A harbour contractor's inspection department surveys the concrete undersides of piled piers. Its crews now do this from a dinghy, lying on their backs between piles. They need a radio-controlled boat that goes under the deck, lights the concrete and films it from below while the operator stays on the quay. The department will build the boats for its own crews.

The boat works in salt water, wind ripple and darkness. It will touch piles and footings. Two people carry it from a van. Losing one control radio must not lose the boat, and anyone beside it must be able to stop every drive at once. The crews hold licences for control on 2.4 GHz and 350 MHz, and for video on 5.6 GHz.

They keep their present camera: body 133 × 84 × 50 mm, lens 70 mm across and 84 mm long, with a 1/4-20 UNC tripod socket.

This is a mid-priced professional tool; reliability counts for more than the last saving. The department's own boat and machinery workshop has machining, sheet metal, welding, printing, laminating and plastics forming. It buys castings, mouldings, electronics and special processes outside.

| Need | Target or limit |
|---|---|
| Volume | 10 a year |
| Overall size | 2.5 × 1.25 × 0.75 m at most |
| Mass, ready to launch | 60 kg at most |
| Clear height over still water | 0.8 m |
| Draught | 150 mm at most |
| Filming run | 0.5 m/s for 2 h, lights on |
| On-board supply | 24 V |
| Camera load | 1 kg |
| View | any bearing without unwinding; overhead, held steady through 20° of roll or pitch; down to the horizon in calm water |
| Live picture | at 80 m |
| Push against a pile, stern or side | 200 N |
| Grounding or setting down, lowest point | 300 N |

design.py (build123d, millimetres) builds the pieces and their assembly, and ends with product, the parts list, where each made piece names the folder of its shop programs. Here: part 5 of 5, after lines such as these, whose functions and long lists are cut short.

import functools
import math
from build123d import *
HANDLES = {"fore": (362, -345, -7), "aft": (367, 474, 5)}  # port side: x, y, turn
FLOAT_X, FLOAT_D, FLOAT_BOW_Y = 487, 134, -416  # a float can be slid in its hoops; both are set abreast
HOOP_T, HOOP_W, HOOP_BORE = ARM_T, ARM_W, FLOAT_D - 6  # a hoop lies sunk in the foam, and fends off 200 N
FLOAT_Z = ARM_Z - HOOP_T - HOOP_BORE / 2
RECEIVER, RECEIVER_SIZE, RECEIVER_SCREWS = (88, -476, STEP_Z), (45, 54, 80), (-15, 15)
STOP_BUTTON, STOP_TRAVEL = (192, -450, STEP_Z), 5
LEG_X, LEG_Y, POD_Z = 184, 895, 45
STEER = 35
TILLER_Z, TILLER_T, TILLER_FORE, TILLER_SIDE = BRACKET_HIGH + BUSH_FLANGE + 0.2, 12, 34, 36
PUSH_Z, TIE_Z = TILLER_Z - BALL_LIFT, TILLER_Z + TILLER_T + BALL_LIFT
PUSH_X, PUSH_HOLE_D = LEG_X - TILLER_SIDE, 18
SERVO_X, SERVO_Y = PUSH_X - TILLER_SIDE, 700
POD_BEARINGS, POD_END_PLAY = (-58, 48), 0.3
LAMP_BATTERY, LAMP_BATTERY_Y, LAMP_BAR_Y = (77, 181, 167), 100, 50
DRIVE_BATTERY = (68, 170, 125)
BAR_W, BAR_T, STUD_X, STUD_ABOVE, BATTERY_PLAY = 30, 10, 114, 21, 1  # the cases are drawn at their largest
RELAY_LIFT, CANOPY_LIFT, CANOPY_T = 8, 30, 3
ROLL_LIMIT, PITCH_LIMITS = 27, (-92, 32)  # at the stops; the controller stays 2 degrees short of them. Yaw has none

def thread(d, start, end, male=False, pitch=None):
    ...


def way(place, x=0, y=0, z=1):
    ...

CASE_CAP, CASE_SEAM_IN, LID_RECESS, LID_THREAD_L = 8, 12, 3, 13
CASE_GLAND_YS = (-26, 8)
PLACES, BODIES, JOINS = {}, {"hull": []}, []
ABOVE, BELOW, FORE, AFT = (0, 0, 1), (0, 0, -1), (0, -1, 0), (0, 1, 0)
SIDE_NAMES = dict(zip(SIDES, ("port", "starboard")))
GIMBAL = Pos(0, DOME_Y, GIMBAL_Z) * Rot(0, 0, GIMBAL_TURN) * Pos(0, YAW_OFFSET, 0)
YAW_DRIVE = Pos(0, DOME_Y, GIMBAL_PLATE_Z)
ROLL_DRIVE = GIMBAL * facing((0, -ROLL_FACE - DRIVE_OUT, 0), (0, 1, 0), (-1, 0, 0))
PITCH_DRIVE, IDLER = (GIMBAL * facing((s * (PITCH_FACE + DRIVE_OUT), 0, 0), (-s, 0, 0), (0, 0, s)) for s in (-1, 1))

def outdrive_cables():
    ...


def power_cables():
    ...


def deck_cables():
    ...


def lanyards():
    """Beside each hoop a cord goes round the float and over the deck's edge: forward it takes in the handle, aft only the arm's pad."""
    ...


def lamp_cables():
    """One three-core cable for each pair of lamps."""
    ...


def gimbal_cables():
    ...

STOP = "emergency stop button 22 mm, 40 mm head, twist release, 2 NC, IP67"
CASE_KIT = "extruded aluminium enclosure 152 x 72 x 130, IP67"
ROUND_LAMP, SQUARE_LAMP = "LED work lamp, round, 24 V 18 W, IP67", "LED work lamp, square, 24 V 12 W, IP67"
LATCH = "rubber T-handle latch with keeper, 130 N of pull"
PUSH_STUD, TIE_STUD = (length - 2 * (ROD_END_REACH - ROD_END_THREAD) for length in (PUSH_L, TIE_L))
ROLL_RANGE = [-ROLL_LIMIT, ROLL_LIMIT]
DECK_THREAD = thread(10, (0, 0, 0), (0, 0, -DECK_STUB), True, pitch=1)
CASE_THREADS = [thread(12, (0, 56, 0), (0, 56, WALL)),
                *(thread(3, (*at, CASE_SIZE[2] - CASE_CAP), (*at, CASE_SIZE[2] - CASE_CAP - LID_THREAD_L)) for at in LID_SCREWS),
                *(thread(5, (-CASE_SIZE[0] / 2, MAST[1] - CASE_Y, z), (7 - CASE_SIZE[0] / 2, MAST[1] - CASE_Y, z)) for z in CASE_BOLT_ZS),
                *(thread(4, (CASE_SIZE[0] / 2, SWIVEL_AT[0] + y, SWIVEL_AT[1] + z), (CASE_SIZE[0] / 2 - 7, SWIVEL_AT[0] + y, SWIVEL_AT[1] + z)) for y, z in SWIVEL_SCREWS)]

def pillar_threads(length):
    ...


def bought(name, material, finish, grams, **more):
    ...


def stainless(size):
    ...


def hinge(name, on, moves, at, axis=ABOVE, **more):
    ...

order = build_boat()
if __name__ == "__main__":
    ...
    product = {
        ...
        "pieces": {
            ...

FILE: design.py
            "Gland seal": bought("sealing washer 12 x 22 x 2.5, EPDM", "rubber EPDM", "black rubber", 0.8),
            "Gland nut": bought("gland locknut M12 x 1.5", "PA6", "light grey plastic", 1, threads=[thread(12, (0, 0, 0), (0, 0, 5))]),
            "Blank plug": bought("breather plug M12 x 1.5 with membrane, nylon, IP68", "PA6", "black plastic", 2, threads=[thread(12, (0, 0, 0), (0, 0, -10), True)]),
            "Drain plug": bought("flush drain socket for a 16 mm hole, with M12 screw plug and gasket, ABS", "ABS", "black plastic", 3),
            "Stud nut": bought("panel nut M10 x 1", "brass", "nickel", 4, threads=[thread(10, (0, 0, 0), (0, 0, 5), pitch=1)]),
            "Compass": bought("sealed compass module, 5 V", "ABS", "#30282c plastic", 35, threads=[DECK_THREAD]),
            "Piloting camera": bought("waterproof piloting camera, 12 V 2 W", "zinc", "black plastic", 70, threads=[DECK_THREAD]),
            "Receiver": bought("control receiver 2.4 GHz in an IP67 case, 5 V", "ABS", "#d8d0c4 plastic", 110, threads=[thread(4, (0, y, 0), (0, y, 8)) for y in RECEIVER_SCREWS]),
            "Stop button": bought(STOP, "PA6", "black plastic", 31, threads=[thread(22, (0, 0, 0), (0, 0, -14), True, pitch=1.5)]),
            "Stop button head": bought(STOP, "PA6", "#c8201c plastic", 14),
            "Stop button nut": bought("panel nut M22 x 1.5", "PA6", "grey plastic", 4, threads=[thread(22, (0, 0, 0), (0, 0, 5), pitch=1.5)]),
            "Whip antenna": bought("whip antenna 350 MHz, 50 ohm, with round foot", "PVC on steel", "black plastic", 190),
            "Video antenna": bought("blade antenna 5.6 GHz, 50 ohm, with tube mount", "ABS", "black plastic", 35),
            "Video case": bought(CASE_KIT, "aluminium", "#b8b8ba paint", 520, threads=CASE_THREADS),
            "Video case lid": bought(CASE_KIT, "aluminium", "#a8aab0 paint", 150, threads=[thread(12, (0, y, 0), (0, y, CASE_CAP)) for y in CASE_GLAND_YS]),
            "Piloting transmitter": bought("video transmitter 5.6 GHz, 12 V 6 W", "aluminium", "black plastic", 190),
            "Saddle washer": bought("saddle washer M5 for 22 mm tube, aluminium", "aluminium", "aluminium", 2),
            "Swivel flange": bought("swivel mounting flange 64 mm", "steel", "zinc steel", 75),
            "Round lamp": bought(ROUND_LAMP, "aluminium A380", "black paint", 430),
            "Round lamp lens": bought(ROUND_LAMP, "PC", "white plastic", 60),
            "Square lamp": bought(SQUARE_LAMP, "aluminium A380", "black paint", 260),
            "Square lamp lens": bought(SQUARE_LAMP, "PC", "white plastic", 20),
            "Lift label": bought("reflective label 'Lift here', 50 x 16, self-adhesive, under clear film", "PVC", "#20a050 plastic", 0.5),
            "Rail label": bought("reflective label 'Do not lift here', 140 x 23, self-adhesive, under clear film", "PVC", "#f0c000 plastic", 1.8),
            "Handle": bought("bridge handle, 160 mm centres, nylon", "PA6-GF30", "black plastic", 105),
            "Handle spacer": bought("spacer sleeve 18 x 6.6 x 13, nylon", "PA6", "black plastic", 3.3),
            "Handle washer": bought("washer 24 x 6.6 x 2, nylon", "PA6", "#e8dcc8 plastic", 1),
            "Eye bolt": bought("eye bolt M6 x 45, stainless A4", "stainless steel 316", "stainless steel", 22, threads=[thread(6, (0, 0, -15), (0, 0, -45), True)]),
            "Bow eye": bought("ring bolt M6 with a 45 mm ring, stainless A4", "stainless steel 316", "stainless steel", 60, threads=[thread(6, (0, 0, 0), (0, 0, -11), True)]),
            "Lashing": bought("cable tie 3.6 x 140, nylon, 180 N, white", "PA6", "white plastic", 0.5, flexible=True),
            "Cable tie": bought("cable tie 3.6 x 140, nylon, 180 N, black", "PA6", "black plastic", 0.4, flexible=True),
            "Latch": bought(LATCH, "rubber EPDM", "black rubber", 32),
            "Latch keeper": bought(LATCH, "PA6", "black plastic", 5),
            "Dome catch": bought("turn button with thumb lever, brass", "brass", "brass", 28),
            "Pipe tee": bought("pipe tee for 25.4 mm pipe, PVC", "PVC", "black plastic", 45),
            "Pipe cap": bought("flanged pipe cap for 25.4 mm pipe, PVC", "PVC", "black plastic", 10),
            "Drive battery": bought("lithium-ion battery pack 24 V 10 Ah, 30 A, 68 x 170 x 125, with protection, 30 A fuse, keyed socket and lifting loop", "ABS", "dark grey plastic", 1600),
            "Lamp battery": bought("LiFePO4 battery 12.8 V 30 Ah with protection and thermistor", "ABS", "black plastic", 3200),
            "Terminal boot": bought("insulating boot for a 12 mm battery terminal", "rubber EPDM", "black rubber", 1),
            "Pack combiner": bought("ideal-diode battery combiner 24 V, three inputs of 30 A with plugs, 60 A out, potted", "aluminium", "black plastic", 110),
            "Charge socket": bought("keyed charge socket 32 V with 10 A fuse and cap, surface mount, IP67", "PA6", "black plastic", 35),
            "Speed controller": bought("brushless speed controller 24 V 40 A, reversing, potted", "aluminium", "aluminium", 140),
            "Brake chopper": bought("brake chopper for 24 V drives, clamps at 32 V, 30 A peak, with 1 ohm 50 W resistor, potted", "aluminium", "aluminium", 120),
            "Drive breaker": bought("circuit breaker and main switch 48 V DC, 50 A, surface mount", "PA6", "black plastic", 90),
            "Service breaker": bought("circuit breaker and main switch 48 V DC, 20 A, surface mount", "PA6", "black plastic", 90),
            "Fuse holder": bought("blade fuse holder 32 V, with 2 A fuse", "PA6", "black plastic", 15),
            "Contactor": bought("contactor 24 V 100 A, coil 24 V 3 W", "PA6", "black plastic", 260),
            "Emergency receiver": bought("control receiver 350 MHz, 5 V", "aluminium", "grey paint", 90),
            "Short pillar": bought("hexagon standoff M3 x 8, male and female", "brass", "nickel", 1.5, threads=pillar_threads(RELAY_LIFT)),
            "Long pillar": bought("hexagon standoff M3 x 30, male and female", "brass", "nickel", 6, threads=pillar_threads(CANOPY_LIFT)),
            "O-ring": {"bought": "ORING 47x2"},
            "Bolt seal": {"bought": "ORING 6x1.5"},
            "Drive pin": stainless("ISO2338 3x18"),
            "Stop post": stainless("ISO2338 4x12"),
            "Pushrod stud": stainless(f"ROD M5x{PUSH_STUD}"),
            "Tie rod stud": stainless(f"ROD M5x{TIE_STUD}"),
            "Lamp battery stud": stainless(f"ROD M4x{LAMP_BATTERY[2] + STUD_ABOVE}"),
            "Drive battery stud": stainless(f"ROD M4x{DRIVE_BATTERY[2] + STUD_ABOVE}"),
            "Bearing 6901 inner ring": {"bought": "BEARING 6901"},
            "Bearing 6901 outer ring": {"bought": "BEARING 6901"},
            "Bearing 6804 inner ring": {"bought": "BEARING 6804"},
            "Bearing 6804 outer ring": {"bought": "BEARING 6804"},
            "Button screw M3x6": stainless("ISO7380 M3x6"),
            "Button screw M3x8": stainless("ISO7380 M3x8"),
            "Button screw M3x16": stainless("ISO7380 M3x16"),
            "Button screw M4x8": stainless("ISO7380 M4x8"),
            "Button screw M4x10": stainless("ISO7380 M4x10"),
            "Button screw M4x12": stainless("ISO7380 M4x12"),
            "Button screw M4x20": stainless("ISO7380 M4x20"),
            "Button screw M4x25": stainless("ISO7380 M4x25"),
            "Button screw M4x40": stainless("ISO7380 M4x40"),
            "Button screw M5x25": stainless("ISO7380 M5x25"),
            "Button screw M5x35": stainless("ISO7380 M5x35"),
            "Button screw M6x8": stainless("ISO7380 M6x8"),
            "Button screw M6x10": stainless("ISO7380 M6x10"),
            "Button screw M6x14": stainless("ISO7380 M6x14"),
            "Cap screw M3x12": stainless("ISO4762 M3x12"),
            "Cap screw M3x25": stainless("ISO4762 M3x25"),
            "Cap screw M4x16": stainless("ISO4762 M4x16"),
            "Cap screw M4x30": stainless("ISO4762 M4x30"),
            "Cap screw M5x16": stainless("ISO4762 M5x16"),
            "Cap screw M6x20": stainless("ISO4762 M6x20"),
            "Cap screw M6x45": stainless("ISO4762 M6x45"),
            "Countersunk screw M3x8": stainless("ISO10642 M3x8"),
            "Set screw M4x5": stainless("ISO4026 M4x5"),
            "Set screw M4x8": stainless("ISO4026 M4x8"),
            "Set screw M6x8": stainless("ISO4026 M6x8"),
            "Lock nut M4": stainless("ISO10511 M4"),
            "Lock nut M5": stainless("ISO7040 M5"),
            "Lock nut M6": stainless("ISO7040 M6"),
            "Lock nut M8": stainless("ISO7040 M8"),
            "Wing nut M4": stainless("DIN315 M4"),
            "Insert M4": {"bought": "INSERT M4x8"},
            "Washer M4": stainless("ISO7089 M4"),
            "Washer M5": stainless("ISO7089 M5"),
            "Washer M8": stainless("ISO7089 M8"),
        },
        "bodies": BODIES,
        "joins": JOINS,
        "joints": [
            hinge("steering", "hull", "servo arm", (SERVO_X, SERVO_Y, PUSH_Z), range=[-STEER, STEER]),
            hinge("pushrod", "servo arm", "pushrod", (PUSH_X, SERVO_Y, PUSH_Z)),
            *(hinge(f"{side} leg", "hull", f"{side} leg", (s * LEG_X, LEG_Y, TILLER_Z)) for s, side in SIDE_NAMES.items()),
            hinge("tie rod", "port leg", "tie rod", (LEG_X, LEG_Y - TILLER_FORE, TIE_Z)),
            *(hinge(f"{side} propeller", f"{side} leg", f"{side} propeller", (s * LEG_X, LEG_Y + POD_BEARINGS[1], POD_Z), AFT) for s, side in SIDE_NAMES.items()),
            hinge("yaw", "hull", "yaw link", YAW_DRIVE.position),
            hinge("roll", "yaw link", "fork", ROLL_DRIVE.position, way(ROLL_DRIVE), range=ROLL_RANGE),
            hinge("pitch", "fork", "cradle", PITCH_DRIVE.position, way(PITCH_DRIVE), range=list(PITCH_LIMITS)),
            {"name": "stop button", "type": "slide", "on": "hull", "moves": "stop button", "at": list(STOP_BUTTON), "axis": list(BELOW),
             "range": [0, STOP_TRAVEL], "holds_by": ["Stop button-1", "Stop button head-1"]},
        ],
        "stops": [
            *({"joint": "pitch", "at": at, "between": ["Cradle cheek-1", f"Stop bumper-{k}"]} for k, at in enumerate(PITCH_LIMITS, 1)),
            *({"joint": "roll", "at": at, "between": ["Link hub-1", "Stop bumper-3"]} for at in ROLL_RANGE),
        ],
        "loops": [
            {"between": ["pushrod", "port leg"], "at": [PUSH_X, LEG_Y, PUSH_Z], "axis": list(ABOVE)},
            {"between": ["tie rod", "starboard leg"], "at": [-LEG_X, LEG_Y - TILLER_FORE, TIE_Z], "axis": list(ABOVE)},
        ],
        "drives": [
            {"joint": "steering", "by": ["Servo-1", "Servo arm-1"], "rated": 4, "peak": 12, "speed": 60},
            *({"joint": f"{side} propeller", "by": [f"Pod stator-{k}", f"Pod rotor-{k}"], "rated": 0.75, "peak": 1.2, "speed": 22800} for k, side in enumerate(SIDE_NAMES.values(), 1)),
            *({"joint": joint, "by": [f"Gimbal stator-{k}", f"Gimbal rotor-{k}"], "rated": 0.75, "peak": 1.1, "speed": speed}
              for k, (joint, speed) in enumerate((("pitch", 100), ("roll", 100), ("yaw", 150)), 1)),
        ],
        "tools": [{"on": "Camera plate-1", "at": list(GIMBAL.position), "payload_kg": 1}],
        "balances": True,  # it floats with the water at z = 93 amidships and 104 at the pods; ashore it stands on its bottom and both skegs
        "bends": [["Bellows-1", "Pushrod tube-1"], ["Bellows-1", "Pushrod stud-1"]],
        # Drive rail: three lithium-ion packs, 24 V 30 Ah in all. Each has a 30 A fuse and a keyed plug (2 x 4 mm2) to the combiner, whose diodes
        #   let no pack feed another. They are lifted out and charged singly ashore. From the combiner, 6 mm2 run through a 50 A breaker
        #   and the contactor to the two speed controllers (17 A each, 27 A for seconds). Each feeds its pod motor by 3 x 4 mm2
        #   through a 35 A plug on the deck, and reads its thermistor through a plug of its own. The diodes take nothing back, so a brake
        #   chopper lies on the controllers' side of the contactor (2.5 mm2): from 32 V it burns what the motors return, 4.2 J from full speed.
        # Service rail: two LiFePO4 batteries in series, 25.6 V 30 Ah, charged in place by the charge socket, through a 20 A breaker
        #   to the relay board: 12 A steady, which leaves a fifth after two hours, and 16 A with every drive at its peak. The controller
        # measures this rail, and under 24 V puts out the lamps, so that steering outlasts them.
        #   Each outlet has its own protection:
        #   relay 1, six round lamps, 4.5 A, and relay 2, six square lamps, 3 A: a 1 A resettable fuse for each lamp, 3 A plugs;
        #   relay 3, gimbal bus (0.75 A a drive at its rating, 4.8 A in all at the peak, 5 A fuse) and servo (3 A at stall, 4 A fuse): 6.5 A plugs;
        #   three short-circuit-proof 2 A converters: 12 V for piloting camera and transmitter, 5 V for the receiver and compass on deck,
        #   and 5 V for the controller and the emergency receiver alone.
        #   No plug fits an outlet of another voltage: the lamps have JST XH; gimbal, servo and stop button Nano-Fit of 4, 3 and 2 ways;
        #   12 V has JST VH; 5 V and the throttle signals have JST PH.
        #   The controller takes the 350 MHz receiver when the 2.4 GHz one falls silent, and sets both throttles to neutral when both do.
        # Stop button: one closed contact feeds the contactor's coil (2 A fuse), the other that of relay 3 (0.5 A fuse) and an input
        #   of the controller. So it cuts all six drives, and they start again only from neutral. Behind relay 3 a transistor, which the same
        #   contact works, charges the drives' capacitors with 3 A and is a second cut-off. The controller also measures their rail.
        # Gimbal bus: 24 V on 0.5 mm2 and CAN, through the hollow shafts, from the yaw driver to the roll and pitch drivers and the inertial sensor,
        #   which also works the camera's remote socket. Each driver board carries its encoder and feeds its motor's three phases.
        #   At the yaw axis it goes through a slip ring, 4 ways (8 A) for each pole and 2 for each CAN wire. Beyond that it is four loose
        #   silicone cores in a braid, which padded stops keep from winding up in the roll and pitch shafts. There are no brakes.
        # Camera rail: a 7.4 V pack with its own switch, on the fork, 2 A, to the camera and its transmitter.
        # The two breakers, under the hatch, are the main switches. A lead with several cores is drawn as one cable
        "cables": [*outdrive_cables(), *power_cables(), *deck_cables(), *lamp_cables(), *gimbal_cables(), *lanyards()],
        "order": order,
        "show": [
            {"light": True, "move": {"port propeller": 720, "starboard propeller": -720, "steering": 30, "yaw": -90, "pitch": -60}, "seconds": 1.5},
            {"move": {"port propeller": 1440, "starboard propeller": -1440, "steering": -30, "yaw": -220, "pitch": -85, "roll": 20}, "seconds": 1.5},
            {"move": {"port propeller": 2160, "starboard propeller": -2160, "steering": 15, "yaw": -300, "pitch": 25, "roll": -20}, "seconds": 2},
            {"move": {"port propeller": 2880, "starboard propeller": -2880, "steering": 0, "yaw": -360, "pitch": 0, "roll": 0}, "seconds": 1.5},
        ],
        "spec": {"size": [1100, 2200, 650], "grams": 59300, "volts": 24, "run_hours": 2, "loads": [
            *({"on": f"Handle-{k}", "newtons": 310, "way": list(ABOVE)} for k in (1, 2)),  # carried by two
            {"on": "Pod housing-1", "newtons": 100, "way": list(FORE)},  # peak thrust
            {"on": "Skeg-1", "newtons": 300, "way": list(ABOVE)},  # set down on a quay
            {"on": "Skeg-1", "newtons": 300, "way": list(AFT)},  # run onto a footing
            {"on": "Rail sleeve-1", "newtons": 200, "way": list(FORE)},  # backing into a pile
            {"on": "Float hoop-1", "newtons": 200, "way": [-1, 0, 0], "at": [FLOAT_X + HOOP_BORE / 2 + HOOP_T, HANDLES["fore"][1], FLOAT_Z]},  # lying against one
        ]},
    }
